We sell small four-axis SCARA arms online, to workshops that unpack and set them up themselves. We need our own servo motor for the belt-driven axis, about 6,000 a year. It runs on our 200 V three-phase drive: 300 W, 0.95 N m at 3,000 rpm, 2.86 N m peak, 5,000 rpm at most. It must read its angle to 0.01 degree and keep counting whole turns on the arm's 3.6 V battery when the power is off. The arm has its own brake. The axis mustn't ring on its belt when it stops.

The belt is 3 mm pitch GT, 15 mm wide, on 22 teeth at our end, with its middle 23.75 mm in front of the arm's face. It loads the shaft with 245 N across for good and 330 N at peak; allow 98 N along the shaft. Four M5 screws go into the arm from the belt side, at x, y = -37.3, 21.4; 40.1, 21.2; -45.2, -11.3; 36.7, -29 mm from the shaft. We tension the belt by sliding the motor along y, at least 7 mm. One arm takes the body square to y, the other turned 8 degrees clockwise, seen from the belt. The same body must also bolt straight to our other machines: 50 mm pilot, four M4 on a 70 mm circle, 11 mm shaft. There's room for 155 mm behind the arm's face, 40 mm in front, and 45 mm from the axis to the top, leads aside. Keep it under 1.8 kg.

It works in dusty rooms at up to 40 C. People lift arms by the cables, and those come back as returns, so each lead should take a 100 N pull, and a power lead must be changeable without disturbing winding or encoder. Our motor works turns, mills, grinds, cuts gears, welds, winds and assembles; regular suppliers cast, forge, extrude, press, mould, plate, paint and make circuit boards.

**Design reasoning**

**What the belt and the drive ask for**

0.95 N m at 314 rad/s is 298 W, so torque and speed agree with the rating. A 22-tooth wheel at 3 mm pitch has a 21.0 mm pitch circle, and peak torque pulls 2.86 / 0.0105 = 272 N in the belt. The belt I have in mind bears 300 N. With 330 N on the shaft its tight side carries about (330 + 272) / 2 = 301 N, so nothing is spare at peak, and the tooth count is fixed. If it tears under hard braking, the arm swings on, so before release I need a stronger belt of the same pitch and width, rated well above 301 N. Which cord gives that, and whether it suits both of the axis's wheels, has to be worked out with a belt maker and agreed with the arm's builder. The shaft must carry 330 N well in front of its bearing.

A small motor with a 3:1 reducer could be lighter, but it would have to turn at 15,000 rpm to give 5,000. With eight poles that is 1,000 Hz in the iron instead of 333 Hz, and it adds gear backlash ahead of a belt. I drive the pulley directly.

**One body for three mounts**

Ears cast on the motor's own flange would save four screws. But they would spread about 97 mm wide, which the 60 mm mount can't take, and the 8 degree position would need a second casting. So the motor has a plain servo flange with a 50 mm pilot, and a separate mounting plate carries the arm's slots. M4 screws come from behind through the flange into bosses on the plate. Each flange hole is a short slot whose ends lie 8 degrees apart on the 70 mm circle, so the body bolts on square or turned. The body's corners are relieved to let the screw heads and a key pass.

The plate's slots are 13.7 mm long, which lets an M5 screw travel 8.7 mm. If each screw clamps with only 3 kN, friction holds 4 x 3,000 x 0.15 = 1,800 N against the belt's 330 N.

**Torque from a 55 mm stator**

The stator has a 30 mm bore and a 48 mm stack. Rated torque then needs a shear of 0.95 / (2π x 0.015² x 0.048) = 14 kPa in the gap, and peak torque 42 kPa. Twelve teeth each carry 60 turns of 0.53 mm wire. Four coils make a phase: about 29 m of wire, or 2.3 ohm. At 1.9 A that is 8.6 A/mm² and 3 x 1.9² x 2.3 = 25 W cold. I estimate 1.0 N m at 1.9 A and 2.98 N m at 6 A, both to be tested.

A one-piece stator ring would need no joints, but the shoes leave slots only 1.4 mm wide, too tight for a winding nozzle that also has to lay the turns. I make the ring from twelve stamped segments that are wound singly and then joined by round dovetails. The sheets lock together in the die, so nobody handles loose laminations. An aluminium frame is shrunk over the ring: at 180 C its bore grows by about 0.20 mm, against 0.09 mm of interference. A 2 mm key sets the angle and backs up the fit. Resin fills the winding and covers the board that joins the coils.

The rotor has two rows of eight magnets. Twelve teeth and eight poles cog 24 times a turn, or every 15 degrees, so I set the rows 7.5 degrees apart to cancel most of it. Both rows use the same sintered core: its keyway is 3.75 degrees off a pole, and the second core is turned over. At 5,000 rpm a 3.3 g magnet pulls outward with about 12 N; glue and an aramid wrap hold it. On about 180 mm² of glue that is 0.07 MPa, where a structural glue bears several MPa even warm. The running gap is 0.4 mm.

**Shaft, bearings and the ringing belt**

A 6002 bearing sits in front and a 6000 behind, 90.5 mm apart between middles. The belt acts 28.25 mm ahead of the front one, which therefore carries 245 x 118.75 / 90.5 = 321 N for good. With 98 N along the shaft and 38 N from the rear bearing's spring as well, it counts as 0.56 x 321 + 1.7 x 136 = 411 N, and a rating of 5.6 kN gives about 14,000 hours at 3,000 rpm. A screwed retainer clamps the front bearing, so it takes the 98 N in either direction. The rear one floats against a wave washer.

The shaft is C45. At its 11 mm shoulder 330 N x 24.25 mm bends it to 62 MPa, and the end of the keyseat sees about the same. Even tripled for the shoulder's sharp corner, that is 186 MPa, against about 250 MPa that this steel bears in rotating bending.

The rotor alone has about 0.22 kg cm² and would be a light mass on a springy belt. A steel disc 60 mm across and 4 mm thick adds 0.40 kg cm². The price is acceleration: at peak torque the motor alone now takes 7 ms to reach 3,000 rpm, where the bare rotor would take under 3 ms. The disc's cone also serves as the pulley's inner flange, and a small cap is the outer one. One M3 screw draws cap, pulley and disc against the front bearing's inner ring, and one 4 mm key drives both.

**Knowing the angle**

A reflective optical chip reads a glass disc in 17 bits, which is 360 / 131,072 = 0.0027 degree. The disc's centring matters more than the bits: 0.005 mm off centre at a 10.7 mm track is already 0.027 degree. So the disc has 0.25 mm of room on its hub, is centred by its track before the glue sets, and the remaining error is measured and stored. Two magnetic sensors on the encoder board count turns from a ring magnet on the hub, and run on battery. One alone couldn't tell which way the shaft turns, so they sit a quarter turn apart.

**Leads that get pulled**

The phases end in a latching plug, which drops through a window in the frame into the connection board's socket. Four screws free the outlet above it; the plug then unlatches and the earth lug comes off with one more screw, and neither winding nor encoder is touched. Soldered leads would be shorter work, but a torn one would scrap a potted stator. A flanged ferrule is crimped into the power lead's jacket and trapped between ribs and walls of the outlet. It overlaps them by less than 1 mm a side, so the hold at 100 N has to be tested. The encoder lead is clamped from 7 mm down to 6 mm inside the rear cover.

**How the shapes are made**

At 6,000 a year, dies and moulds make sense. Plate and brackets are die-cast A380, with 0.4 mm of stock on most faces that are machined. The frame has one section along its length, so it is extruded 6063-T6, bored and milled. Cores and pulley are pressed and sintered, since teeth, ribs and keyways then come out of the die. Disc, cap, shaft and encoder hub are turned. Outlet, cover, insulators and encoder base are moulded in glass-filled PBT. Bearings, magnets, connectors, keys and screws are bought.

**Putting it together**

The front bracket gets its bearing and retainer, then the rotor. The potted stator is guided over the rotor, the rear bracket follows, and four long M3 screws draw the body tight. The plate goes on next. Then come earth lug, phase plug and outlet; encoder, its calibration and cover; then disc, pulley and cap; and last the rating label.

**Check against the brief**

- Rated and peak torque: to be tested. The peak estimate is only 4% above target.
- 5,000 rpm on 200 V: to be tested. 1.0 / 1.9 / √3 x 524 rad/s gives about 160 V of back voltage.
- Shaft loads: strength met, 186 against about 250 MPa. The brief sets no bearing life, so the arm's builder has yet to say whether 14,000 hours will do.
- Belt strength: missed. The tight side carries 301 N at peak, and the belt bears 300 N.
- Reading to 0.01 degree: resolution met at 0.0027; accuracy after correction to be tested.
- Turn count on battery: provided for, to be tested.
- Ringing: to be tested on the arm.
- Belt adjustment: met, 8.7 mm. Both body angles: met. Belt line: met, 15.5 + 16.5 / 2 = 23.75 mm. Arm screws: met, the slots' middles lie at the four places given.
- 60 mm mount: met on pilot, hole circle and shaft. Four lobes on the flange make it 64.6 mm across, so a mount with walls close round a 60 mm square won't take it. Whether any of your other machines has such walls I need to hear before release.
- Room: met, with 136 mm behind, 36 mm in front and about 41 mm to the outlet's top with the body turned.
- Mass: 1.4 to 1.5 kg estimated, under 1.8; to be weighed.
- 100 N on each lead: to be tested.
- Power lead change: met.
- 40 C: to be tested. About 32 W in the warm copper and 10 W in the iron, through an estimated 1.1 W/K, put the frame near 78 C, and that relies on the arm to carry heat away. A frame that hot burns a hand, and protection from touch is missed: the rating label carries a hot-surface sign, but a sign keeps no hand off. So before release the arm needs a vented cover over the motor, marked to let it cool before opening. How it fixes to the arm, clears the sliding motor and its leads, and how large its vents must be, has to be worked out with the arm's builder. The cover will hold some heat in, so the temperatures have to be measured with it on. Neither this cover nor the stronger belt is in the model yet.
- Dust: to be tested. There is no shaft seal, only the bearing's own lips.

Other trade-offs are mine too. There is no temperature sensor, so the drive's overload trip guards the winding. A potted winding can't be repaired. And the frame's wall is only 2.0 mm over the key groove and about 1 mm between the bore and the screw holes, all under the shrink fit's tension, so I want the first frames measured after shrinking. The fit's mean pull is up to 0.09 / 55 x 70,000 = 115 MPa, and the thin places see more. 6063-T6 yields from about 170 MPa, so the stress there must be worked out first, and the wall thickened or the fit eased if it's too high.

design.py (build123d, millimetres) builds the pieces and their assembly, and ends with product, the parts list, where each made piece names the folder of its shop programs. Its other words: bodies: what moves as one, the first standing still; joins: how the copies of a body hold; joints: a tree, each at 0 in the pose drawn; flexible: thin and springy; cables: drawn only; order: each copy with the way it comes from, and how far; show: about six seconds of the product at work; stands: false if it is held, hung or bolted down; mounted: what a wall, door or bench holds; part_of: the larger machine; in_place: wound, tied or threaded where it sits; yearly: how many are made in a year; spec: the ratings, loads, sizes and flows of such a product; drives: what moves each axis. Part 1 of 2:

FILE: design.py
"""300 W, 200 V servo motor of a SCARA robot, with belt-tensioning plate, inertia disc and toothed pulley.

Motor coordinates: z runs along the shaft toward the pulley, from the face of the motor flange; y is up.
"""

from functools import cache
from math import asin, copysign, cos, degrees, hypot, pi, radians, sin, tan

from build123d import *


AXIS_H = 33.4
PLATE_TURN = 8  # the plate against the motor

# Threads and castings
PITCH = {2.5: 0.45, 3: 0.5, 4: 0.7}
CLEAR = {2.5: 2.9, 3: 3.4, 4: 4.5}
DRILL_POINT = 140
LEAD_IN = 0.3
STOCK = 0.4  # on the faces of die castings that are machined
DRAFT_OUT, DRAFT_IN, DRAFT_PLASTIC = 1.5, 3, 1
BLEND_R = 0.6  # in the inside corners of castings and mouldings

# Body
SQUARE = 60
FLANGE_T, FRAME_L, REAR_L, COVER_L = 7, 85, 15, 29
FRAME_END = -FLANGE_T - FRAME_L
REAR_END = FRAME_END - REAR_L
RELIEF_AT, RELIEF_TO, RELIEF_R, LOBE_R = 17.3, 26, 2, 1.5  # corner reliefs for the plate screws and their key
FRONT_BORE, SPIGOT_PLAY, SPIGOT_L = 54, 0.05, 2  # the frame is narrower in front of the stator, which stops on the step
PILOT_D, PILOT_H, PILOT_PLAY = 50, 3, 0.03  # the 50 mm pilot of a 60 mm servo flange
TIE_AT = [(sx * 14, sy * 26.8) for sx in (-1, 1) for sy in (-1, 1)]
TIE_HOLE_D, TIE_L, TIE_THREAD, TIE_DRILL = CLEAR[3], 95, 8.5, 10

# Mounting plate
WEB_T, EAR_T, PAD_T, BOSS_H = 3.5, 6.5, 6, 10  # heights along the shaft
PLATE_OUTLINE = [  # x, y, corner radius
    (-29, 30, 12), (-43, 32, 6.5), (-43, 11.7, 6.5), (-30, 10.2, 4), (-30, -1.5, 3), (-51, -1.5, 6.5), (-51, -21.2, 6.5),
    (-30, -21.2, 3.2), (-30, -30, 5.2), (29.5, -30, 3.8), (29.5, -37.8, 4), (42.4, -39.6, 6), (42.4, -11, 6.5),
    (30, -8.6, 3), (30, 9.8, 3), (46, 12, 6.5), (46, 31.8, 6.5), (30, 30, 12)]
EAR_ROOTS = [(3, 2), (4, 5), (13, 12), (14, 15)]  # corners of the outline: at an ear's root, and at its tip
SLOT_AT = [(-37.3, 21.4), (40.1, 21.2), (-45.2, -11.3), (36.7, -29)]
SLOT_W, SLOT_L = 5.7, 13.7  # for M5 screws, with 8 mm of belt adjustment
PAD_REACH, PAD_W, PAD_L = 7, 14, 44  # machined pads, from the slot's middle toward the shaft
RECESS_R, TOE_R, ROOT_R, CAST_EDGE_R, CAST_BLEND_R = 31.3, 2.3, 1.5, 0.5, 0.8
BOSS_CIRCLE, BOSS_D, BOSS_EDGE_R = 70, 8.4, 0.6

# Front bracket
FLANGE_CORNER = [(30, 26.8, 6.5), (22.8, 32.3, 4), (18.5, 32.3, 2), (15, 30, 2)]  # x, y, radius
NOTCH_W, NOTCH_R, NOTCH_DEPTH = 35, 26.7, 4  # for the body screws' heads
LIP_D = 26
FACE_GROOVE = (16, 22, 1.5)  # inner and outer radius, floor
FRONT_POCKET = (19, 25, -2)  # inner and outer radius, floor
RIB_W, POCKET_R = 7, 1.5
RETAINER_D, RETAINER_BORE, RETAINER_T = 48, 27, 1.5
RETAINER_SCREW_R, RETAINER_THREAD, RETAINER_DRILL = 20, 7.5, 8.5

# Bearings: bore, outside, width, inner ring
FRONT_BEARING, REAR_BEARING = (15, 32, 9, 20.4), (10, 26, 8, 15.1)  # 6002 and 6000, sealed, C3
FRONT_SEAT_GRIP, FRONT_NIP = 0.02, 0.2  # the outer ring stands proud of its seat, so the retainer clamps it hot or cold
FRONT_SEAT_L = FRONT_BEARING[2] - FRONT_NIP
REAR_BEARING_AT, REAR_SEAT_PLAY = FRAME_END + 1, 0.02  # the rear one floats
CREEP_RING, CREEP_RING_AT, CREEP_GROOVE_D, CREEP_GROOVE_W = (25.5, 1), 3, 27.55, 1.4  # O-ring that stops its outer ring creeping, and keeps the wave washer in
WAVE_OD, WAVE_ID, WAVE_T, WAVE_ROOM, WAVE_PRELOAD, WAVES = 25.8, 20.5, 0.3, 1, 0.8, 3  # 48 N/mm; its waves are low, so it stays free in the seat as it spreads; drawn at its free height

# Rear bracket, in its own z, rearward from the frame's end
REAR_SEAT_FLOOR = FRAME_END - REAR_BEARING_AT + REAR_BEARING[2] + WAVE_ROOM
REAR_POCKET = (16.2, 25.2, 9.3)  # inner and outer radius, floor
CORED_LEAD, LOBE_HOLLOW_D, LOBE_HOLLOW = 7, 3, 3.5
REAR_HOLE_D, REAR_RIB_AT, REAR_RIB_W = 19, 5, 5.5
TOP_STOCK = 0.8  # its top is milled flush with the frame's, under the power outlet
TOP_SCREWS_AT, OUTLET_THREAD, OUTLET_DRILL = 7.5, 4.4, 5.2
EARTH_RIB_AT, EARTH_THREAD, EARTH_DRILL, LUG_TURN = 3, 5, 6.5, 28
GASKET_SEAT_D, GASKET_SEAT_DEPTH, BASE_SEAT_D, BASE_SEAT_DEPTH = 53.4, 2, 44, 3
COVER_SCREW_AT = [(sx * 26.6, sy * 13.6) for sx in (-1, 1) for sy in (-1, 1)]
COVER_THREAD, COVER_DRILL = 6.5, 8

# Stator: 12 segments, each with one coil
TEETH, STATOR_D, STATOR_BORE = 12, 55, 30
STATOR_GRIP = 0.09  # the frame is shrunk on at 180 C; running hot takes 0.04 of it, and a key backs it up
STACK_AT, STACK_L, LAM_T = -21, 48, 0.5
LAYERS = round(STACK_L / LAM_T)
TOOTH_W, SHOE_X, YOKE_X, SHOE_HALF, SLOT_R = 4.4, 16, 24.2, 3.2, 0.4
TONGUE_AT, TONGUE_R, TONGUE_OUT, TONGUE_PLAY = 26.3, 0.6, 0.4, 0.02  # a round dovetail, its centre beyond the joint
LOCK_AT, LOCK_D, LOCK_H, LOCK_GRIP = [(18.5, 0), (24.6, 0)], 1.2, 0.25, 0.01  # half-sheared pegs that lock sheet to sheet in the die
STATOR_KEY_W, STATOR_KEY_L, STATOR_KEY_X, FRAME_GROOVE_W, FRAME_GROOVE_TO = 2, 20, 26.6, 2.2, 28.8  # DIN 6885 B 2 x 2 x 20
PEG_AT, PEG_D, PEG_L, PEG_PLAY = [(25.7, -3), (25.7, 3)], 1.1, 1.5, 0.1
SOLE_T, SOLE_END, BED_H, BED_R = 1.2, 26.5, 2, 0.7
INNER_CHEEK_T, INNER_CHEEK_H, OUTER_CHEEK_T, OUTER_CHEEK_H, TERMINAL_SEAT_HALF = 0.9, 4.6, 0.7, 6.2, 3.8
LINER_T, LINER_TOES = 0.25, (3.8, 6.1)
TURNS, WIRE_D, COIL_BUILD = 60, 0.53, (1.85, 3.8)  # copper fills half the slot
TERMINAL_AT, TERMINAL_D, TERMINAL_PLAY, TERMINAL_DEPTH, TERMINAL_TIP = (25.35, 2.5), 1, 0.02, 3.5, 0.8
TERMINAL_STAR_D, TERMINAL_STAR_L = 1.12, 2.6  # only the four ribs of its knurl bite, so the glass-filled cheek doesn't split
TERMINAL_COLLAR_D, TERMINAL_COLLAR_T = 1.6, 0.3
RING_OD, RING_ID, RING_T, RING_H, COIL_HOLE_D = 53.6, 32, 1.6, 8, 1.2
RING_AT = STACK_AT - STACK_L - RING_H
POT_BORE, POT_FRONT, POT_COVER = 30.4, 6.7, 2  # the resin covers the connection board and all its joints

# Power socket on the connection board, and its plug
PHASE_PITCH, PHASE_Y, PHASE_PIN_W, PHASE_HOLE_D = 3, 18.2, 0.64, 1.1
PHASE_AT = [(k * PHASE_PITCH, PHASE_Y) for k in (-1, 0, 1)]
HEADER, HEADER_Y, HEADER_FOOT = (12.6, 10, 5.6), 16.4, (10, 3, 2.8)  # across, up, along the shaft; the foot lifts it clear of the resin
PHASE_PLUG, PHASE_PLUG_IN, PHASE_LATCH = (10, 13.4, 4), 7, (3, 10, 1)
PHASE_PLUG_Z = RING_T + HEADER_FOOT[2] + HEADER[2] / 2
PHASE_PLUG_Y = HEADER_Y + HEADER[1] - PHASE_PLUG_IN

# Rotor: 8 poles in two rows
POLES, SKEW = 8, 7.5
CORE_D, CORE_BORE, CORE_GRIP, CORE_L = 23.2, 14, 0.02, STACK_L / 2  # the cores go on at 250 C, and so don't score their seat
CORE_RIB_W, CORE_RIB_H = 1.5, 0.5
CORE_KEY_W, CORE_KEY_L, CORE_KEYSEAT_DEPTH, CORE_KEYWAY_TO = 3, 45, 1.8, 8.4  # DIN 6885 A 3 x 3 x 45
CORE_MARK_R, CORE_MARK_D, CORE_MARK_DEPTH = 9.4, 2, 0.3
MAGNET_T, MAGNET_EDGE, MAGNET_PLAY, WRAP_T = 2.8, 1.1, 0.05, 0.2

# Shaft
SHAFT_D, SHAFT_PLAY, SHAFT_END = 11, 0.02, 28.5  # 11 mm servo shaft end
COLLAR_D, NECK_D, TAIL_D, JOURNAL_GRIP = 18, 13, 9, 0.01
STUB_D, STUB_L, STUB_PLAY = 6, 6, 0.01
KEY_W, KEY_L, KEY_AT, KEYSEAT_DEPTH, KEYWAY_TO, KEYWAY_R = 4, 20, 16, 2.5, 7.3, 0.16  # DIN 6885 A 4 x 4 x 20
END_THREAD, END_DRILL = 9, 11

# Disc, pulley and cap
DISC_D, DISC_BACK, DISC_FACE, DISC_EDGE = 60, 6.5, 10.5, 0.4
DISC_HUB_D = 19
CONE_D, CONE_TOP_D, CONE_TOP = 31.5, 20.5, 15.5
PULLEY_TEETH, BELT_PITCH, PULLEY_W = 22, 3, 16.5  # 3GT, for a 15 mm belt; its tight side carries 301 N at peak, so it has to bear well over that
PULLEY_D = PULLEY_TEETH * BELT_PITCH / pi - 0.76
GROOVE_DEPTH, GROOVE_R, TIP_R = 1.14, 0.9, 0.3
CAP_D, CAP_H, CAP_FLAT_D, CAP_CROWN, CAP_EDGE = 23, 4, 16, 0.7, 0.4
CAP_BORE_D, CAP_BORE_DEPTH = 6.5, 4.2
CAP_FLARE = 25  # of the flange that guides the belt, to ISO 5294
CAP_SPIGOT_D, CAP_SPIGOT_L, LOCK_WASHER_T = 10.9, 3, 1

# Encoder, in its own z, rearward from the seat of its base
ENCODER_AT = REAR_END + BASE_SEAT_DEPTH
BASE_D, BASE_H, BASE_WALL, BASE_FLOOR, BASE_HOLE_D = 43.8, 10, 1.6, 2, 14
BASE_GAP = 0.3  # under the board, which seats on its spacers alone
POST_R, POST_D, POST_ANGLE, SPACER_D, SPACER_BORE = 18.5, 6.8, 30, 4, 2.7
DOWEL_R, DOWEL_D, DOWEL_L, DOWEL_DEPTH, DOWEL_GRIP, DOWEL_WAY_D = 18, 2, 16, 4, 0.01, 2.4  # ISO 2338, m6
DOWEL_REAM, DOWEL_DRILL = 4.2, 4.7
# The detector lights the disc and reads its reflection; it works at a gap of 1 to 2 and up to 0.4 off the track
TRACK_R, READ_GAP, DETECTOR_W, DETECTOR_H = 10.7, 1.5, 5, 0.9
CODE_D, CODE_BORE, CODE_T, CODE_ROOM = 26, 12, 1, 0.25  # room a side, to centre the disc by its track before its soft glue sets
CODE_AT = BASE_H - DETECTOR_H - READ_GAP - CODE_T
HUB_AT, HUB_END, HUB_D, HUB_FLANGE_D, HUB_FLANGE_T, HUB_RECESS_D, HUB_RECESS = -1.8, 9.2, 11, 16, 1, 6, 3
POLE_RING_D, POLE_RING_BORE, POLE_RING_T, BOND = 12, 8, 1.5, 0.1
TURN_SENSOR_R, TURN_SENSOR = 5, (2.5, 3, 1.1)  # two, a quarter turn apart, on the board's rear over the ring magnet
BOARD_D, BOARD_T, BOARD_SCREW_D, DOWEL_HOLE_D = 44, 1.6, 2.9, 2.05
SOCKET_Y, SOCKET_H, SOCKET_PITCH, MATED_H = -10.5, 4.1, 1.25, 7.3  # JST GH, 6 ways

# Cover, in its own z, rearward from the bracket's end
COVER_D, COVER_FLAT, COVER_WALL, COVER_FLANGE_T, COVER_EDGE_R = 52, 25, 2, 3, 3.5
COVER_LIP_D, COVER_LIP_L = 53.2, 0.8
GASKET_OD, GASKET_ID, GASKET_T = 53, 47, 1.5
GASKET_TONGUES, GASKET_TONGUE_W, GASKET_GRIP = 3, 6, 0.3  # they press on the encoder's base
GROMMET_AT, GROMMET_HOLE_D, GROMMET_D, GROMMET_LIP, GROMMET_TAIL = 19.5, 10, 13, 1.5, 5
GROMMET_SQUEEZE = 0.25  # a side
GROMMET_Y = COVER_FLAT - GROMMET_AT * tan(radians(DRAFT_PLASTIC)) - COVER_WALL / 2
CLAMP_Y, CLAMP_SPAN, CLAMP_W, CLAMP_T, CLAMP_GAP = 14.5, 14, 8, 1.5, 6  # the lead's jacket is squeezed to the gap between bar and saddle
CLAMP_BOSS_D, CLAMP_PILOT_D, SADDLE_T = 6, 2.3, 1.5
CLAMP_AT = GROMMET_AT - CLAMP_GAP / 2

# Power outlet: z up from the frame's top, y rearward from its front
OUTLET_BASE_W, OUTLET_TOP_W, OUTLET_H = 28.5, 12.5, 10.5
OUTLET_AT, OUTLET_L, OUTLET_WALL = -53, 54, 1.3
OUTLET_SCREW_X, OUTLET_POCKET_W, OUTLET_POCKET_X = 9.8, 5.8, (5.7, 6.9)  # the front and rear recesses' inner ends
OUTLET_SCREW_Y = (8.5, OUTLET_AT - FRAME_END + TOP_SCREWS_AT)  # two go into the frame, and two into the rear bracket
WINDOW_W, WINDOW_L, WINDOW_R = 13, 11, 2  # the plug's way through the frame
BUSH_W, BUSH_H, BUSH_LIP, BUSH_LIP_T, BUSH_SQUEEZE, CABLE_H = 10, 9.3, 0.8, 2, 0.3, 4.6
BUSH_NECK = OUTLET_WALL + 0.2
ANCHOR_Y, ANCHOR_FLANGE, ANCHOR_D, ANCHOR_L, ANCHOR_BITE, ANCHOR_PLAY = 12.9, (10.5, 9, 1.2), 8.3, 6, 0.3, 0.05  # crimped into the jacket
SEAL_T, SEAL_GAP, SEAL_WEB, SEAL_NIP, SEAL_WAY_W = 1.5, 1.1, 3, 0.15, 17  # the outlet's gasket, and what its feet leave of it
FOOT_L, FOOT_W = 3.5, 5.2
LABEL_L, LABEL_W, LABEL_T = 46, 24, 0.1

# Leads
POWER_D, CORE_WIRE_D, SIGNAL_D, SIGNAL_WIRE_D = 7.5, 1.8, 7, 1
SLEEVE_T, POWER_BUNDLE, SIGNAL_BUNDLE, ELBOW_R, ELBOW_ANGLE = 0.4, 5.2, 4.2, 8, 110
POWER_BARE, SIGNAL_BARE = 9, 11  # where the jackets end in their sleeves
POWER_IN, SIGNAL_IN = 18, 15.5  # how far the jackets reach into outlet and cover
LUG_T, LUG_REACH, LUG_BARREL_R = 0.8, 7, 1.7
POWER_PLUG, POWER_PITCH = (22, 9.6, 10), 4.5  # length, height, width
SIGNAL_PLUG, SIGNAL_HOOD, SIGNAL_PITCH = (11, 12.6, 4.6), (8.3, 14.6, 6.5), 2

ON_BASE = (Align.CENTER, Align.CENTER, Align.MIN)
UNDER = (Align.CENTER, Align.CENTER, Align.MAX)


# ---------------------------------------------------------------- sketches and cutters

def polar(r, angle):
    return r * cos(radians(angle)), r * sin(radians(angle))


def slope(depth, angle):
    return depth * tan(radians(angle))


def outline(corners):
    """A face from corners (x, y) or (x, y, radius)."""
    with BuildSketch() as sketch:
        Polygon(*[c[:2] for c in corners], align=None)
        for x, y, radius in (c for c in corners if len(c) > 2):
            fillet(sketch.vertices().sort_by_distance((x, y, 0))[0], radius)
    face = sketch.face()
    return face if face.normal_at().Z > 0 else -face


def section(corners):
    """Half of a round piece's section, from corners (r, z) or (r, z, radius)."""
    return Plane.XZ * outline(corners)


def drafted(face, wide_at, narrow_at, angle):
    """A prism that has the face's outline at one height and narrows toward the other."""
    way = 1 if narrow_at > wide_at else -1
    with BuildPart() as prism:
        extrude(face.moved(Pos(0, 0, wide_at)), abs(narrow_at - wide_at), dir=(0, 0, way))
        draft(prism.faces().filter_by(lambda side: abs(side.normal_at().Z) < 0.5), Plane((0, 0, wide_at), z_dir=(0, 0, way)), angle)
    return prism.part


def blended(prism, end):
    """A prism with the edges of its lower (0) or upper (-1) end rounded."""
    return prism.solid().fillet(BLEND_R, prism.edges().group_by(Axis.Z)[end])


def spigot_blank(d, root, tip):
    """A cast spigot with its machining stock, blended into the face it stands on."""
    r, back = (d + 3 * STOCK) / 2, root - (tip - root) / 10
    with BuildPart() as blank:
        revolve(section([(0, back), (r + 1, back), (r + 1, root), (r, root, BLEND_R), (r - slope(abs(tip - root), DRAFT_IN), tip), (0, tip)]), Axis.Z)
    return blank.part


def disc_face(d):
    return Face(Wire.make_circle(d / 2))


def oblong(w, l, r):
    return outline([(sx * w / 2, sy * l / 2, r) for sx, sy in ((-1, -1), (1, -1), (1, 1), (-1, 1))])


def tap_drill(d):
    return round(d - PITCH[d], 2)


def tapped(d, thread, drilled=None, point=DRILL_POINT):
    """The room of a tapped hole that runs from z = 0 toward -z; without a drilled depth it goes through."""
    r, core = d / 2, tap_drill(d) / 2
    end = [(core, -thread), (core, -drilled), (0, -drilled - core / tan(radians(point / 2)))] if drilled else [(0, -thread)]
    with BuildPart() as hole:
        revolve(section([(0, 0), (r, 0), (r, -thread), *end]), Axis.Z)
    return hole.part


def facing_down(x, y, z):
    return Location((x, y, z), (180, 0, 0))


def all_round(quarter):
    """Corners (x, y, radius), repeated at each quarter turn."""
    return [(x * c - y * s, x * s + y * c, r) for c, s in ((1, 0), (0, 1), (-1, 0), (0, -1)) for x, y, r in quarter]


def body_corners(top_stock=0):
    """The 60 mm square with a relief at each corner."""
    half = SQUARE / 2
    quarter = [(half, RELIEF_AT, LOBE_R), (RELIEF_TO, RELIEF_AT, RELIEF_R), (RELIEF_AT, RELIEF_TO, RELIEF_R), (RELIEF_AT, half, LOBE_R)]
    return [(x, y + top_stock * (y == half), r) for x, y, r in all_round(quarter)]


def keyway_face(width, to, turn=0):
    return outline([(0, -width / 2), (to, -width / 2, KEYWAY_R), (to, width / 2, KEYWAY_R), (0, width / 2)]).rotate(Axis.Z, turn)


BOSS_AT = [polar(BOSS_CIRCLE / 2, 45 + 90 * k) for k in range(4)]
PLATE_SCREW_AT = [polar(BOSS_CIRCLE / 2, 45 + PLATE_TURN + 90 * k) for k in range(4)]
RETAINER_SCREW_AT = [polar(RETAINER_SCREW_R, 90 + 120 * k) for k in range(3)]
POST_AT = [polar(POST_R, POST_ANGLE + 120 * k) for k in range(3)]
DOWEL_AT = [(-DOWEL_R, 0), (DOWEL_R, 0)]
CLAMP_SCREW_AT = [(side * CLAMP_SPAN / 2, CLAMP_Y) for side in (-1, 1)]
OUTLET_SCREW_AT = [(side * OUTLET_SCREW_X, y) for y in OUTLET_SCREW_Y for side in (-1, 1)]
TOOTH_ANGLES = [(k + 0.5) * 360 / TEETH for k in range(TEETH)]


# ---------------------------------------------------------------- mounting plate

def raised_faces():
    """The four corner fields that stand above the web: each ear's edge runs straight on to the recess, and each field ends in a round toe."""
    corners = list(PLATE_OUTLINE)
    for root, tip in EAR_ROOTS:
        corners[root] = tuple(a + (a - b) / 3 for a, b in zip(corners[root][:2], corners[tip]))
    with BuildSketch() as sketch:
        add(outline(corners))
        Circle(RECESS_R - slope(WEB_T + STOCK, DRAFT_OUT), mode=Mode.SUBTRACT)
    fields = []
    for face in sketch.faces():
        toe, root = sorted((v for v in face.vertices() if hypot(v.X, v.Y) < RECESS_R), key=lambda v: abs(v.X))
        face = face.fillet_2d(TOE_R, [toe])
        fields.append(face.fillet_2d(ROOT_R, [face.vertices().sort_by_distance(root)[0]]))
    return fields


@cache
def plate_casting():
    with BuildPart() as part:
        for field in raised_faces():
            add(drafted(field, -STOCK, EAR_T, DRAFT_OUT))
        fillet(part.edges().group_by(Axis.Z)[-1], CAST_EDGE_R)
        # The web, and the fields' blends into it
        with Locations((0, 0, -STOCK)):
            Box(2 * SQUARE, 2 * SQUARE, WEB_T + STOCK, align=ON_BASE)
        web = part.faces().filter_by(Plane.XY).filter_by_position(Axis.Z, WEB_T - 0.01, WEB_T + 0.01)[0]
        fillet([edge for wire in web.inner_wires() for edge in wire.edges()], CAST_BLEND_R)
        add(drafted(outline(PLATE_OUTLINE), -STOCK, EAR_T + 1, DRAFT_OUT), mode=Mode.INTERSECT)
        # Bosses, blended at their feet and cut back where the disc runs
        foot, top = BOSS_D / 2 + slope(BOSS_H - EAR_T, DRAFT_IN), BOSS_H + STOCK
        with BuildPart(mode=Mode.PRIVATE) as boss:
            revolve(section([(0, WEB_T), (foot + BLEND_R + 0.05, WEB_T), (foot + BLEND_R, EAR_T), (foot, EAR_T, BLEND_R), (BOSS_D / 2, BOSS_H, BOSS_EDGE_R),
                             (BOSS_D / 2 - 2 * STOCK, top), (0, top)]), Axis.Z)
        with BuildPart() as bosses:
            with Locations(*BOSS_AT):
                add(boss.part)
            add(drafted(disc_face(2 * RECESS_R + 2 * slope(top - WEB_T, DRAFT_IN)), top, WEB_T, DRAFT_IN), mode=Mode.SUBTRACT)
        # Cored slots and bore
        grow = 2 * slope(EAR_T, DRAFT_IN)
        with BuildSketch(mode=Mode.PRIVATE) as slot:
            SlotOverall(SLOT_L + grow, SLOT_W + grow, rotation=90)
        with Locations(*SLOT_AT):
            add(drafted(slot.face(), EAR_T, -STOCK, DRAFT_IN), mode=Mode.SUBTRACT)
        add(drafted(disc_face(PILOT_D - 2 * STOCK), WEB_T, -STOCK, DRAFT_IN), mode=Mode.SUBTRACT)
    return part.part


def pad_edge(x):
    """Where the machined pad of the slot at x begins."""
    return x - copysign(PAD_REACH, x)


def make_mounting_plate():
    with BuildPart() as part:
        add(plate_casting())
        split(bisect_by=Plane.XY, keep=Keep.TOP)
        split(bisect_by=Plane.XY.offset(BOSS_H), keep=Keep.BOTTOM)
        for x, y in SLOT_AT:
            with Locations((pad_edge(x), copysign(PAD_L / 2, y), PAD_T)):
                Box(PAD_W, PAD_L, 1, align=(Align.MIN if x > 0 else Align.MAX, Align.CENTER, Align.MIN), mode=Mode.SUBTRACT)
        r = PILOT_D / 2
        revolve(section([(0, 0), (r + LEAD_IN, 0), (r, LEAD_IN), (r, WEB_T), (0, WEB_T)]), Axis.Z, mode=Mode.SUBTRACT)
        with Locations(*[(x, y, BOSS_H) for x, y in BOSS_AT], *[facing_down(x, y, 0) for x, y in BOSS_AT]):
            CounterSinkHole(2, 2 + LEAD_IN, BOSS_H, 90)  # M4, for the motor's screws
    return part.part


# ---------------------------------------------------------------- brackets and frame

def ribbed_ring(inner, outer, ribs):
    """The fields of a ring that lie between radial ribs."""
    with BuildSketch() as sketch:
        Circle(outer)
        Circle(inner, mode=Mode.SUBTRACT)
        with PolarLocations(outer, ribs, 90):
            Rectangle(outer, RIB_W, mode=Mode.SUBTRACT)
        fillet(sketch.vertices(), POCKET_R)
    return sketch.faces()


@cache
def front_casting():
    parting, back = -FLANGE_T - STOCK, -FRONT_SEAT_L - STOCK
    seat = FRONT_BEARING[1] / 2 - LEAD_IN
    with BuildPart() as part:
        add(drafted(outline(all_round(FLANGE_CORNER)), parting, STOCK, DRAFT_OUT))
        # Pilot in front, spigot behind
        add(spigot_blank(PILOT_D, STOCK, PILOT_H + STOCK))
        add(spigot_blank(FRONT_BORE, parting, back))
        # Notches for the heads of the body screws
        with BuildSketch(mode=Mode.PRIVATE) as notches:
            Rectangle(NOTCH_W, SQUARE + 10)
            Circle(NOTCH_R, mode=Mode.SUBTRACT)
            fillet([v for v in notches.vertices() if abs(v.Y) < NOTCH_R], POCKET_R)
        for notch in notches.faces():
            add(blended(drafted(notch, STOCK, -NOTCH_DEPTH, DRAFT_IN), 0), mode=Mode.SUBTRACT)
        # Cored groove, pockets and bearing seat
        inner, outer, floor = FACE_GROOVE
        top = PILOT_H + STOCK
        revolve(section([(inner, top), (inner + 0.3, floor, 0.8), (outer - 0.3, floor, 0.8), (outer, top)]), Axis.Z, mode=Mode.SUBTRACT)
        inner, outer, floor = FRONT_POCKET
        for field in ribbed_ring(inner, outer, len(RETAINER_SCREW_AT)):
            add(blended(drafted(field, back, floor, DRAFT_IN), -1), mode=Mode.SUBTRACT)
        revolve(section([(0, back), (seat, back), (seat - slope(-STOCK - back, DRAFT_IN), -STOCK, 0.8), (LIP_D / 2, -STOCK),
                         (LIP_D / 2 + slope(top + STOCK, DRAFT_IN), top), (0, top)]), Axis.Z, mode=Mode.SUBTRACT)
    return part.part


def make_front_bracket():
    pilot, spigot, seat = (PILOT_D - PILOT_PLAY) / 2, (FRONT_BORE - SPIGOT_PLAY) / 2, (FRONT_BEARING[1] - FRONT_SEAT_GRIP) / 2
    back = -FRONT_SEAT_L
    with BuildPart() as part:
        add(front_casting())
        revolve(section([(0, 0), (seat, 0), (seat, back + LEAD_IN), (seat + LEAD_IN, back), (spigot - LEAD_IN, back), (spigot, back + LEAD_IN),
                         (spigot, -FLANGE_T), (SQUARE, -FLANGE_T), (SQUARE, back - 1), (0, back - 1)]), Axis.Z, mode=Mode.SUBTRACT)
        revolve(section([(0, PILOT_H), (pilot - LEAD_IN, PILOT_H), (pilot, PILOT_H - LEAD_IN), (pilot, 0), (SQUARE, 0),
                         (SQUARE, PILOT_H + 1), (0, PILOT_H + 1)]), Axis.Z, mode=Mode.SUBTRACT)
        with Locations(*TIE_AT):
            Hole(CLEAR[3] / 2)
        # The four holes of a 60 mm servo flange, 4.5 on the diagonals of a 70 mm circle, each drawn out to the plate's screw
        with BuildSketch():
            for square, turned in zip(BOSS_AT, PLATE_SCREW_AT):
                SlotCenterPoint((Vector(square) + Vector(turned)) / 2, turned, CLEAR[4])
        extrude(amount=-FLANGE_T, mode=Mode.SUBTRACT)
        with Locations(*[facing_down(x, y, back) for x, y in RETAINER_SCREW_AT]):
            add(tapped(3, RETAINER_THREAD, RETAINER_DRILL), mode=Mode.SUBTRACT)
    return part.part


def frame_groove():
    """For the stator's key; it is extruded with the frame."""
    half = FRAME_GROOVE_W / 2
    return outline([(0, -half), (FRAME_GROOVE_TO, -half, 0.4), (FRAME_GROOVE_TO, half, 0.4), (0, half)]).rotate(Axis.Z, TOOTH_ANGLES[0])


def make_frame():
    bore, front, step = STATOR_D / 2, FRONT_BORE / 2, -STACK_AT - FLANGE_T
    with BuildPart() as part:
        extrude(outline(body_corners()), FRAME_L)
        with Locations(*TIE_AT):
            Hole(TIE_HOLE_D / 2)
        revolve(section([(0, 0), (front + LEAD_IN, 0), (front, LEAD_IN), (front, step), (bore, step), (bore, FRAME_L - LEAD_IN), (bore + LEAD_IN, FRAME_L), (0, FRAME_L)]),
                Axis.Z, mode=Mode.SUBTRACT)
        extrude(frame_groove(), FRAME_L, mode=Mode.SUBTRACT)
        top = Plane((0, SQUARE / 2, 0), x_dir=(-1, 0, 0), z_dir=(0, 1, 0))
        with BuildSketch(top):
            with Locations((0, FRAME_L)):
                RectangleRounded(WINDOW_W, 2 * WINDOW_L, WINDOW_R)
            with Locations(*[(x, y - OUTLET_AT - FLANGE_T) for x, y in OUTLET_SCREW_AT[:2]]):
                Circle(2.5 / 2)  # M2.5
        extrude(amount=-bore / 2, mode=Mode.SUBTRACT)
        # The window's edge is broken
        with BuildSketch(top):
            with Locations((0, FRAME_L)):
                RectangleRounded(WINDOW_W + 2 * LEAD_IN, 2 * (WINDOW_L + LEAD_IN), WINDOW_R + LEAD_IN)
        extrude(amount=-2 * LEAD_IN, taper=45, mode=Mode.SUBTRACT)
    return part.part


@cache
def rear_casting():
    front, end = -SPIGOT_L - STOCK, REAR_L + STOCK
    inner, outer, floor = REAR_POCKET
    lean, seat = slope(floor - front, DRAFT_IN), REAR_BEARING[1] / 2 - LEAD_IN
    gasket, base = GASKET_SEAT_D / 2 - STOCK, BASE_SEAT_D / 2 - STOCK
    with BuildPart() as part:
        add(drafted(outline(body_corners(TOP_STOCK)), -STOCK, end, DRAFT_OUT))
        add(spigot_blank(STATOR_D, -STOCK, front))
        revolve(section([(inner, front), (inner + lean, floor, 1), (outer - lean, floor, 1), (outer, front)]), Axis.Z, mode=Mode.SUBTRACT)
        # Ribs that take the encoder's screws and dowels, and the earth screw
        middle, span = (inner + outer) / 2, outer - inner + 4
        for count, angle, width, start in ((len(POST_AT), POST_ANGLE, REAR_RIB_W + 1, REAR_RIB_AT), (len(DOWEL_AT), 0, REAR_RIB_W - 1, REAR_RIB_AT + 1), (1, 90, REAR_RIB_W + 1, EARTH_RIB_AT)):
            with PolarLocations(middle, count, angle):
                add(drafted(oblong(span, width, 1), floor + 1, start, DRAFT_IN))
        fillet(part.edges().filter_by(GeomType.LINE).filter_by_position(Axis.Z, floor - 0.01, floor + 0.01), BLEND_R)
        # Each lobe is cored from both ends: a lead for its thread, and a hollow opposite
        for places, mouth, far in ((TIE_AT, -STOCK, end), (COVER_SCREW_AT, end, -STOCK)):
            way = 1 if far > mouth else -1
            with Locations(*places):
                add(drafted(disc_face(tap_drill(3)), mouth, mouth + way * CORED_LEAD, DRAFT_IN), mode=Mode.SUBTRACT)
                add(drafted(disc_face(LOBE_HOLLOW_D), far + way, far - way * LOBE_HOLLOW, DRAFT_IN), mode=Mode.SUBTRACT)
        # Cored bearing seat, shaft hole, and seats of encoder and gasket
        seat_floor, base_floor, gasket_floor = REAR_SEAT_FLOOR - STOCK, end - BASE_SEAT_DEPTH, end - GASKET_SEAT_DEPTH
        revolve(section([(0, front), (seat, front), (seat - slope(seat_floor - front, DRAFT_IN), seat_floor, 0.8), (REAR_HOLE_D / 2, seat_floor),
                         (REAR_HOLE_D / 2 + 0.4, base_floor), (base - 0.2, base_floor, 0.6), (base, gasket_floor), (gasket - 0.2, gasket_floor, 0.8),
                         (gasket, end), (0, end)]), Axis.Z, mode=Mode.SUBTRACT)
    return part.part


def make_rear_bracket():
    spigot, seat = (STATOR_D - SPIGOT_PLAY) / 2, (REAR_BEARING[1] + REAR_SEAT_PLAY) / 2
    gasket, base, gasket_floor, base_floor = GASKET_SEAT_D / 2, BASE_SEAT_D / 2, REAR_L - GASKET_SEAT_DEPTH, REAR_L - BASE_SEAT_DEPTH
    with BuildPart() as part:
        add(rear_casting())
        revolve(section([(0, REAR_SEAT_FLOOR), (seat, REAR_SEAT_FLOOR), (seat, LEAD_IN - SPIGOT_L), (seat + LEAD_IN, -SPIGOT_L), (spigot - LEAD_IN, -SPIGOT_L),
                         (spigot, LEAD_IN - SPIGOT_L), (spigot, 0), (SQUARE, 0), (SQUARE, -SPIGOT_L - 1), (0, -SPIGOT_L - 1)]), Axis.Z, mode=Mode.SUBTRACT)
        revolve(section([(0, base_floor), (base, base_floor), (base, gasket_floor - LEAD_IN), (base + LEAD_IN, gasket_floor), (gasket, gasket_floor),
                         (gasket, REAR_L - LEAD_IN), (gasket + LEAD_IN, REAR_L), (SQUARE, REAR_L), (SQUARE, REAR_L + 1), (0, REAR_L + 1)]), Axis.Z, mode=Mode.SUBTRACT)
        with Locations(*[facing_down(x, y, 0) for x, y in TIE_AT]):
            add(tapped(3, TIE_THREAD, TIE_DRILL), mode=Mode.SUBTRACT)
        with Locations((0, 0, CREEP_RING_AT)):
            Cylinder(CREEP_GROOVE_D / 2, CREEP_GROOVE_W, mode=Mode.SUBTRACT)
        # The milled top, with threads for the earth screw and the outlet's rear screws
        top = Plane((0, SQUARE / 2, TOP_SCREWS_AT), x_dir=(-1, 0, 0), z_dir=(0, 1, 0))
        split(bisect_by=top, keep=Keep.BOTTOM)
        with Locations(top):
            add(tapped(3, EARTH_THREAD, EARTH_DRILL), mode=Mode.SUBTRACT)
            with GridLocations(2 * OUTLET_SCREW_X, 0, 2, 1):
                add(tapped(2.5, OUTLET_THREAD, OUTLET_DRILL), mode=Mode.SUBTRACT)
        with Locations(*[(x, y, base_floor) for x, y in DOWEL_AT]):
            CounterSinkHole(DOWEL_D / 2, DOWEL_D / 2 + LEAD_IN, DOWEL_DRILL, 90)
        with Locations(*[(x, y, REAR_L) for x, y in COVER_SCREW_AT]):
            add(tapped(3, COVER_THREAD, COVER_DRILL), mode=Mode.SUBTRACT)
        with Locations(*[(x, y, base_floor) for x, y in POST_AT]):
            add(tapped(2.5, base_floor - REAR_RIB_AT), mode=Mode.SUBTRACT)
    return part.part


def make_retainer():
    with BuildPart() as part:
        with BuildSketch():
            Circle(RETAINER_D / 2)
            Circle(RETAINER_BORE / 2, mode=Mode.SUBTRACT)
            with Locations(*RETAINER_SCREW_AT):
                Circle(CLEAR[3] / 2, mode=Mode.SUBTRACT)
        extrude(amount=RETAINER_T)
    return part.part


# ---------------------------------------------------------------- stator

HALF_TOOTH = 180 / TEETH


def tooth_corners(shoe_half, yoke_half, front, back):
    """A tooth with its shoe and its share of the yoke, seen along the shaft."""
    side = [(front, shoe_half), (SHOE_X, shoe_half), (SHOE_X, TOOTH_W / 2, SLOT_R), (YOKE_X, TOOTH_W / 2, SLOT_R), (YOKE_X, yoke_half), (back, yoke_half)]
    return side + [(c[0], -c[1], *c[2:]) for c in reversed(side)]


@cache
def segment_face():
    outer = (STATOR_D + STATOR_GRIP) / 2
    with BuildSketch() as sketch:
        add(outline(tooth_corners(SHOE_HALF, outer / 2, SHOE_X - 3, outer + 1)))
        add(outline([(0, 0), polar(2 * outer, -HALF_TOOTH), polar(2 * outer, HALF_TOOTH)]), mode=Mode.INTERSECT)
        Circle(outer, mode=Mode.INTERSECT)
        Circle(STATOR_BORE / 2, mode=Mode.SUBTRACT)
        with PolarLocations(TONGUE_AT, 1, HALF_TOOTH), Locations((0, TONGUE_OUT)):
            Circle(TONGUE_R - TONGUE_PLAY)
        with PolarLocations(TONGUE_AT, 1, -HALF_TOOTH), Locations((0, TONGUE_OUT)):
            Circle(TONGUE_R, mode=Mode.SUBTRACT)
        # The winder holds the segment by this notch, and one of the twelve takes the key
        with Locations((STATOR_KEY_X, 0)):
            Rectangle(STATOR_KEY_W, STATOR_KEY_W, align=(Align.MIN, Align.CENTER), mode=Mode.SUBTRACT)
    return sketch.face()


def make_stator_lamination():
    """One sheet of a segment. The die pushes it on to the sheet before, pegs into pits; the two holes take the insulators' pegs."""
    with BuildPart() as part:
        extrude(segment_face(), LAM_T, dir=(0, 0, 1))
        with Locations(*PEG_AT):
            Hole(PEG_D / 2)
        with Locations(*LOCK_AT):
            Cylinder((LOCK_D + LOCK_GRIP) / 2, LAM_T + LOCK_H, align=ON_BASE)
            Cylinder(LOCK_D / 2, LOCK_H, align=ON_BASE, mode=Mode.SUBTRACT)
    return part.part


def make_end_lamination():
    """Pierced where the others have pegs, so that the stacks leave the die apart and with flat ends."""
    with BuildPart() as part:
        extrude(segment_face(), LAM_T, dir=(0, 0, 1))
        for places, d in ((PEG_AT, PEG_D), (LOCK_AT, LOCK_D)):
            with Locations(*places):
                Hole(d / 2)
    return part.part


TERMINALS = [(TERMINAL_AT[0], side * TERMINAL_AT[1]) for side in (-1, 1)]


def outer_cheek_face(front=YOKE_X):
    """Thicker in the middle, where the terminal pins stand."""
    side = [(front, LINER_TOES[1], 0.2), (YOKE_X + OUTER_CHEEK_T, LINER_TOES[1], 0.4), (SOLE_END, TERMINAL_SEAT_HALF, 1)]
    return outline(side + [(x, -y, r) for x, y, r in reversed(side)])


@cache
def make_tooth_insulator():
    inner_half, outer_half = LINER_TOES
    with BuildPart() as part:
        with BuildSketch():
            add(outline(tooth_corners(inner_half, outer_half, SHOE_X - INNER_CHEEK_T, YOKE_X + OUTER_CHEEK_T / 2)))
            add(outer_cheek_face())
        extrude(amount=SOLE_T)
        with BuildSketch(Plane.YZ.offset(SHOE_X - INNER_CHEEK_T / 2)) as bed:
            Rectangle(TOOTH_W, BED_H, align=(Align.CENTER, Align.MIN))
            fillet(bed.vertices().group_by(Axis.Y)[-1], BED_R)
        extrude(amount=YOKE_X - SHOE_X + INNER_CHEEK_T)
        with Locations((SHOE_X - INNER_CHEEK_T / 2, 0)):
            add(drafted(oblong(INNER_CHEEK_T, 2 * inner_half, 0.2), SOLE_T, INNER_CHEEK_H, DRAFT_PLASTIC))
        add(drafted(outer_cheek_face(), SOLE_T, OUTER_CHEEK_H, DRAFT_PLASTIC))
        with Locations(*PEG_AT):
            Cylinder((PEG_D - PEG_PLAY) / 2, PEG_L, align=UNDER)
        chamfer(part.edges().group_by(Axis.Z)[0], LEAD_IN / 2)
        with Locations(*[(x, y, OUTER_CHEEK_H) for x, y in TERMINALS]):
            Hole((TERMINAL_D + TERMINAL_PLAY) / 2, TERMINAL_DEPTH)
    return part.part


def make_terminal_pin():
    """The coil's end is wrapped and soldered under its collar, and the connection board rests on top; z = 0 is the stack's end."""
    r, collar, foot, tip, under = TERMINAL_D / 2, TERMINAL_COLLAR_D / 2, OUTER_CHEEK_H - TERMINAL_DEPTH, RING_H + RING_T + TERMINAL_TIP, RING_H - TERMINAL_COLLAR_T
    with BuildPart() as part:
        revolve(section([(0, foot), (r - LEAD_IN, foot), (r, foot + LEAD_IN), (r, under), (collar, under), (collar, RING_H), (r, RING_H),
                         (r, tip - 2 * LEAD_IN), (r - LEAD_IN, tip), (0, tip)]), Axis.Z)
        with BuildSketch(Plane.XY.offset(OUTER_CHEEK_H - LEAD_IN)):
            RegularPolygon(TERMINAL_STAR_D / 2, 4, rotation=45)
        extrude(amount=-TERMINAL_STAR_L)
    return part.part


def make_stator_key():
    with BuildPart() as part:
        Box(STATOR_KEY_W, STATOR_KEY_W, STATOR_KEY_L, align=(Align.MIN, Align.CENTER, Align.MIN))
        chamfer(part.edges().group_by(Axis.Z)[0] + part.edges().group_by(Axis.Z)[-1], LEAD_IN)
    return part.part


@cache
def make_slot_liner():
    """A channel of film along one side of a tooth, as long as the stack and the insulators' soles."""
    side, (inner_toe, outer_toe) = TOOTH_W / 2, LINER_TOES
    outside, inside = 2 * LINER_T, LINER_T
    with BuildPart() as part:
        extrude(outline([(SHOE_X, inner_toe), (SHOE_X, side, outside), (YOKE_X, side, outside), (YOKE_X, outer_toe), (YOKE_X - LINER_T, outer_toe),
                         (YOKE_X - LINER_T, side + LINER_T, inside), (SHOE_X + LINER_T, side + LINER_T, inside), (SHOE_X + LINER_T, inner_toe)]),
                STACK_L / 2 + SOLE_T, both=True)
    return part.part


COIL_ENDS_X = SHOE_X + 2 * LINER_T, YOKE_X - 2 * LINER_T
COIL_RISER_X = COIL_ENDS_X[1] - WIRE_D


@cache
def coil_turns():
    width, length = TOOTH_W + 2 * LINER_T, STACK_L + 2 * BED_H
    with BuildPart() as part:
        for x, build in zip(COIL_ENDS_X, COIL_BUILD):
            with BuildSketch(Plane.YZ.offset(x)):
                RectangleRounded(width + 2 * build, length + 2 * build, BED_R + build)
        loft(ruled=True)
        with BuildSketch(Plane.YZ):
            RectangleRounded(width, length, BED_R)
        extrude(amount=STATOR_D / 2, mode=Mode.SUBTRACT)
    return part.part


def make_coil():
    """Wound on one tooth; both ends rise toward +z and are wrapped round their pins."""
    low, high = STACK_L / 2 + OUTER_CHEEK_H, STACK_L / 2 + RING_H - TERMINAL_COLLAR_T
    with BuildPart() as part:
        add(coil_turns())
        for x, y in TERMINALS:
            with BuildLine() as run:
                FilletPolyline((COIL_RISER_X, y, low - BED_H), (COIL_RISER_X, y, (low + high) / 2), (x, y, (low + high) / 2), radius=WIRE_D)
            with BuildSketch(Plane(run.line @ 0, z_dir=(0, 0, 1))):
                Circle(WIRE_D / 2)
            sweep()
            with Locations((x, y, (low + high) / 2)):
                Cylinder(TERMINAL_D / 2 + WIRE_D, 2 * WIRE_D)
                Cylinder(TERMINAL_D / 2, 2 * WIRE_D, mode=Mode.SUBTRACT)
    return part.part


def coil_ends(angle):
    """Start and finish of the coil at that angle, on the connection board."""
    x, y = TERMINAL_AT
    return [polar(hypot(x, y), angle + side * degrees(asin(y / hypot(x, y)))) for side in (-1, 1)]


def make_potting():
    """Resin round the coils and over the connection board, between the bore and the frame; z = 0 is the middle of the stack."""
    end, ring = STACK_L / 2, STACK_L / 2 + RING_H
    level = ring + RING_T + POT_COVER
    with BuildPart() as part:
        revolve(section([(POT_BORE / 2, -end - POT_FRONT), (FRONT_BORE / 2, -end - POT_FRONT), (FRONT_BORE / 2, 0), (STATOR_D / 2, 0), (STATOR_D / 2, level), (POT_BORE / 2, level)]), Axis.Z)
        # One tooth's room: iron, liners, insulators and wrapped ends as blocks, and the coil round them
        inner_half, outer_half = LINER_TOES
        with BuildPart(mode=Mode.PRIVATE) as tooth:
            with BuildSketch():
                with Locations((SHOE_X, 0)):
                    Rectangle(4, 2 * SHOE_HALF, align=(Align.MAX, Align.CENTER))
            extrude(amount=end, both=True)
            for x0, x1, half, high in ((SHOE_X - INNER_CHEEK_T, COIL_ENDS_X[0], inner_half, INNER_CHEEK_H), (SHOE_X, YOKE_X, TOOTH_W / 2 + LINER_T, BED_H)):
                with Locations((x0, 0)):
                    Box(x1 - x0, 2 * half, STACK_L + 2 * high, align=(Align.MIN, Align.CENTER, Align.CENTER))
            extrude(outer_cheek_face(COIL_ENDS_X[1]), end + OUTER_CHEEK_H, both=True)
            add(coil_turns())
            with Locations((COIL_RISER_X - WIRE_D, 0, end)):
                Box(SOLE_END - COIL_RISER_X + WIRE_D - 0.1, 2 * TERMINAL_SEAT_HALF - 0.4, RING_H, align=(Align.MIN, Align.CENTER, Align.MIN))
            with Locations(*[(x, y, ring) for x, y in TERMINALS]):
                Cylinder(TERMINAL_D / 2, RING_T + TERMINAL_TIP, align=ON_BASE)
        with BuildSketch():
            Circle(STATOR_D)
            RegularPolygon(YOKE_X, TEETH, major_radius=False, mode=Mode.SUBTRACT)
        extrude(amount=end, both=True, mode=Mode.SUBTRACT)
        with PolarLocations(0, TEETH, HALF_TOOTH):
            add(tooth.part, mode=Mode.SUBTRACT)
        # The board, and its socket's foot and tails
        with Locations((0, 0, ring)):
            add(make_ring(RING_OD, RING_ID, RING_T), mode=Mode.SUBTRACT)
        with Locations((0, PHASE_Y, ring - TERMINAL_TIP)):
            Box(*HEADER_FOOT[:2], level, align=ON_BASE, mode=Mode.SUBTRACT)
    return part.part


def make_connection_board():
    with BuildPart() as part:
        with BuildSketch():
            Circle(RING_OD / 2)
            Circle(RING_ID / 2, mode=Mode.SUBTRACT)
            with Locations(*[end for angle in TOOTH_ANGLES for end in coil_ends(angle)]):
                Circle(COIL_HOLE_D / 2, mode=Mode.SUBTRACT)
            with Locations(*PHASE_AT):
                Circle(PHASE_HOLE_D / 2, mode=Mode.SUBTRACT)
        extrude(amount=RING_T)
    return part.part


UPWARD = (Align.CENTER, Align.MIN, Align.CENTER)


def phase_plug_face(play):
    """Two cut corners key the plug."""
    x, z = PHASE_PLUG[0] / 2 + play, PHASE_PLUG[2] / 2 + play
    return Plane.XZ.offset(-PHASE_PLUG_Y) * Pos(0, PHASE_PLUG_Z) * outline([(1 - x, -z), (x - 1, -z), (x, 1 - z), (x, z), (-x, z), (-x, 1 - z)])

def make_phase_socket():
    """Three ways, opening upward under the frame's window; in the connection board's coordinates."""
    with BuildPart() as part:
        with Locations((0, PHASE_Y, RING_T)):
            Box(*HEADER_FOOT, align=ON_BASE)
        with Locations((0, HEADER_Y, PHASE_PLUG_Z)):
            Box(*HEADER, align=UPWARD)
        extrude(phase_plug_face(0), PHASE_PLUG_IN, dir=(0, 1, 0), mode=Mode.SUBTRACT)
        with Locations(*[(x, y, RING_T) for x, y in PHASE_AT]):
            Box(PHASE_PIN_W, PHASE_PIN_W, RING_T + TERMINAL_TIP, align=UNDER)
    return part.part


def make_phase_plug():
    """Its latch faces the rear, where a finger reaches it above the frame."""
    top, back = PHASE_PLUG_Y + PHASE_PLUG[1], PHASE_PLUG_Z + HEADER[2] / 2
    with BuildPart() as part:
        extrude(phase_plug_face(0.02), PHASE_PLUG[1], dir=(0, 1, 0))
        with Locations((0, top - PHASE_LATCH[1], back)):
            Box(*PHASE_LATCH, align=(Align.CENTER, Align.MIN, Align.MIN))
        with Locations((0, top - PHASE_LATCH[1] / 2, back)):
            Box(PHASE_LATCH[0], 1, HEADER[2] / 2, align=UNDER)
        with Locations(*[Location((x, top, PHASE_PLUG_Z), (-90, 0, 0)) for x, y in PHASE_AT]):
            Hole(CORE_WIRE_D / 2 + 0.1, 4)
    return part.part


# ---------------------------------------------------------------- rotor

STUB_AT = ENCODER_AT - HUB_AT
SHAFT_STEPS = [  # diameter, from, to; front to rear
    (SHAFT_D - SHAFT_PLAY, SHAFT_END, -0.5),
    (FRONT_BEARING[0] + JOURNAL_GRIP, -0.5, -FRONT_BEARING[2]),
    (COLLAR_D, -FRONT_BEARING[2], STACK_AT),
    (CORE_BORE + CORE_GRIP, STACK_AT, STACK_AT - STACK_L - 1),
    (NECK_D, STACK_AT - STACK_L - 1, REAR_BEARING_AT),
    (REAR_BEARING[0] + JOURNAL_GRIP, REAR_BEARING_AT, REAR_BEARING_AT - REAR_BEARING[2] - 1),
    (TAIL_D, REAR_BEARING_AT - REAR_BEARING[2] - 1, STUB_AT),
    (STUB_D - STUB_PLAY, STUB_AT, STUB_AT - STUB_L)]
KEYSEATS = [  # width, length, middle, floor's distance from the axis
    (KEY_W, KEY_L, KEY_AT, SHAFT_D / 2 - KEYSEAT_DEPTH),
    (CORE_KEY_W, CORE_KEY_L, STACK_AT - STACK_L / 2, CORE_BORE / 2 - CORE_KEYSEAT_DEPTH)]


def shaft_corners():
    """Each step has a lead-in where it ends free."""
    corners, sizes = [], [0] + [step[0] for step in SHAFT_STEPS] + [0]
    for k, (d, front, rear) in enumerate(SHAFT_STEPS):
        corners += [(d / 2 - LEAD_IN, front), (d / 2, front - LEAD_IN)] if d > sizes[k] else [(d / 2, front)]
        corners += [(d / 2, rear + LEAD_IN), (d / 2 - LEAD_IN, rear)] if d > sizes[k + 2] else [(d / 2, rear)]
    return corners


def make_shaft():
    tail = SHAFT_STEPS[-1][2]
    with BuildPart() as part:
        revolve(section([(0, SHAFT_END), *shaft_corners(), (0, tail)]), Axis.Z)
        for width, length, middle, floor in KEYSEATS:
            with Locations((floor, 0, middle)):
                add(make_key(width, length), mode=Mode.SUBTRACT)
        with Locations((0, 0, SHAFT_END), facing_down(0, 0, tail)):
            add(tapped(3, END_THREAD, END_DRILL), mode=Mode.SUBTRACT)
            CounterSinkHole(1, 1.5 + LEAD_IN, 2, 60)
    return part.part


def make_key(width, length):
    with BuildPart() as part:
        with BuildSketch(Plane.YZ):
            SlotOverall(length, width, rotation=90)
        extrude(amount=width)
    return part.part


def core_face():
    with BuildSketch() as sketch:
        Circle(CORE_D / 2)
        with PolarLocations(CORE_D / 2, POLES, 180 / POLES):
            RectangleRounded(2 * CORE_RIB_H, CORE_RIB_W, 0.2)
    return sketch.face()


def bore_section(d, length):
    r = d / 2
    return section([(0, 0), (r + LEAD_IN, 0), (r, LEAD_IN), (r, length - LEAD_IN), (r + LEAD_IN, length), (0, length)])


def core_keyway():
    return keyway_face(CORE_KEY_W, CORE_KEYWAY_TO, -SKEW / 2)


def make_rotor_core():
    """The keyway lies half the skew off a pole, and the second core is turned over: the dimples face away from each other."""
    with BuildPart() as part:
        extrude(core_face(), CORE_L)
        revolve(bore_section(CORE_BORE, CORE_L), Axis.Z, mode=Mode.SUBTRACT)
        extrude(core_keyway(), CORE_L, mode=Mode.SUBTRACT)
        with Locations((-CORE_MARK_R, 0, CORE_L)):
            Cone(CORE_MARK_D / 2 - CORE_MARK_DEPTH, CORE_MARK_D / 2, CORE_MARK_DEPTH, align=UNDER, mode=Mode.SUBTRACT)
    return part.part


def magnet_face():
    """Crowned, for a sinusoidal field."""
    seat = CORE_D / 2
    half = 180 / POLES - degrees(asin((CORE_RIB_W / 2 + MAGNET_PLAY) / seat))
    with BuildSketch() as sketch:
        with BuildLine():
            ThreePointArc(polar(seat, -half), (seat, 0), polar(seat, half))
            Line(polar(seat, half), polar(seat + MAGNET_EDGE, half))
            ThreePointArc(polar(seat + MAGNET_EDGE, half), (seat + MAGNET_T, 0), polar(seat + MAGNET_EDGE, -half))
            Line(polar(seat + MAGNET_EDGE, -half), polar(seat, -half))
        make_face()
    return sketch.face()


def make_magnet():
    with BuildPart() as part:
        extrude(magnet_face(), CORE_L / 2 - 2 * MAGNET_PLAY, both=True)
    return part.part


def make_magnet_wrap():
    """Aramid thread in epoxy, which also fills the valleys between the crowns."""
    with BuildPart() as part:
        Cylinder(CORE_D / 2 + MAGNET_T + WRAP_T, STACK_L)
        for side in (-1, 1):
            with BuildSketch():
                Circle(CORE_D / 2 + MAGNET_EDGE - 0.2)
                with PolarLocations(0, POLES, side * SKEW / 2):
                    add(magnet_face())
            extrude(amount=CORE_L, dir=(0, 0, side), mode=Mode.SUBTRACT)
    return part.part


# ---------------------------------------------------------------- disc, pulley and cap

DISC_BACK_CORNERS = [(DISC_HUB_D / 2 - LEAD_IN, 0), (DISC_HUB_D / 2, LEAD_IN), (DISC_HUB_D / 2, DISC_BACK, 0.8),
                     (DISC_D / 2 - DISC_EDGE, DISC_BACK), (DISC_D / 2, DISC_BACK + DISC_EDGE)]
DISC_FRONT_CORNERS = [(DISC_D / 2, DISC_FACE - DISC_EDGE), (DISC_D / 2 - DISC_EDGE, DISC_FACE), (CONE_D / 2, DISC_FACE), (CONE_TOP_D / 2, CONE_TOP)]


def make_inertia_disc():
    """Steadies the servo loop against the belt; its cone is the pulley's inner flange."""
    with BuildPart() as part:
        revolve(section([(0, 0), *DISC_BACK_CORNERS, *DISC_FRONT_CORNERS, (0, CONE_TOP)]), Axis.Z)
        revolve(bore_section(SHAFT_D, CONE_TOP), Axis.Z, mode=Mode.SUBTRACT)
        extrude(keyway_face(KEY_W, KEYWAY_TO), CONE_TOP, mode=Mode.SUBTRACT)
    return part.part


def pulley_face():
    """A tooth stands over the keyway."""
    with BuildSketch() as sketch:
        Circle(PULLEY_D / 2)
        with PolarLocations(PULLEY_D / 2 - GROOVE_DEPTH + GROOVE_R, PULLEY_TEETH):
            Circle(GROOVE_R, mode=Mode.SUBTRACT)
        fillet([v for v in sketch.vertices() if hypot(v.X, v.Y) > PULLEY_D / 2 - 0.01], TIP_R)
    return sketch.face().rotate(Axis.Z, 180 / PULLEY_TEETH)


def make_pulley():
    with BuildPart() as part:
        extrude(pulley_face(), PULLEY_W)
        revolve(bore_section(SHAFT_D, PULLEY_W), Axis.Z, mode=Mode.SUBTRACT)
        extrude(keyway_face(KEY_W, KEYWAY_TO), PULLEY_W, mode=Mode.SUBTRACT)
    return part.part


CAP_BACK_CORNERS = [(CAP_SPIGOT_D / 2 - LEAD_IN, -CAP_SPIGOT_L), (CAP_SPIGOT_D / 2, LEAD_IN - CAP_SPIGOT_L), (CAP_SPIGOT_D / 2, 0),
                    (PULLEY_D / 2, 0), (CAP_D / 2, slope((CAP_D - PULLEY_D) / 2, CAP_FLARE))]
CAP_FRONT_CORNERS = [(CAP_D / 2, CAP_H - CAP_CROWN - CAP_EDGE), (CAP_D / 2 - CAP_EDGE, CAP_H - CAP_CROWN), (CAP_FLAT_D / 2, CAP_H)]


def make_pulley_cap():
    """The pulley's outer flange; its screw draws pulley and disc against the front bearing."""
    with BuildPart() as part:
        revolve(section([(0, -CAP_SPIGOT_L), *CAP_BACK_CORNERS, *CAP_FRONT_CORNERS, (0, CAP_H)]), Axis.Z)
        with Locations((0, 0, CAP_H)):
            CounterBoreHole(CLEAR[3] / 2, CAP_BORE_D / 2, CAP_BORE_DEPTH)
    return part.part


# ---------------------------------------------------------------- encoder

def make_encoder_base():
    """Shields the optics from the bearing's dust and the lead's wires; dowels locate the board, spacers carry it, and the gasket grips the base."""
    with BuildPart() as part:
        add(drafted(disc_face(BASE_D), 0, BASE_H - BASE_GAP, DRAFT_PLASTIC))
        # The inside, less the posts for the spacers
        with BuildSketch(mode=Mode.PRIVATE) as room:
            Circle(BASE_D / 2 - BASE_WALL)
            with PolarLocations(POST_R + POST_D / 2, len(POST_AT), POST_ANGLE):
                SlotCenterToCenter(POST_D, POST_D, mode=Mode.SUBTRACT)
            fillet([v for v in room.vertices() if hypot(v.X, v.Y) > BASE_D / 2 - BASE_WALL - 0.01], 0.8)
        add(blended(drafted(room.face(), BASE_H, BASE_FLOOR, DRAFT_PLASTIC), 0), mode=Mode.SUBTRACT)
        Hole(BASE_HOLE_D / 2)
        with Locations(*DOWEL_AT):
            Hole(DOWEL_WAY_D / 2)
        with Locations(*POST_AT):
            add(drafted(disc_face(SPACER_D + 0.3), BASE_H, 0, 0.6), mode=Mode.SUBTRACT)
    return part.part


HUB_SOCKET, CODE_SEAT_R, POLE_SEAT_R = STUB_L + 0.5, CODE_BORE / 2 - CODE_ROOM, (POLE_RING_BORE - BOND) / 2
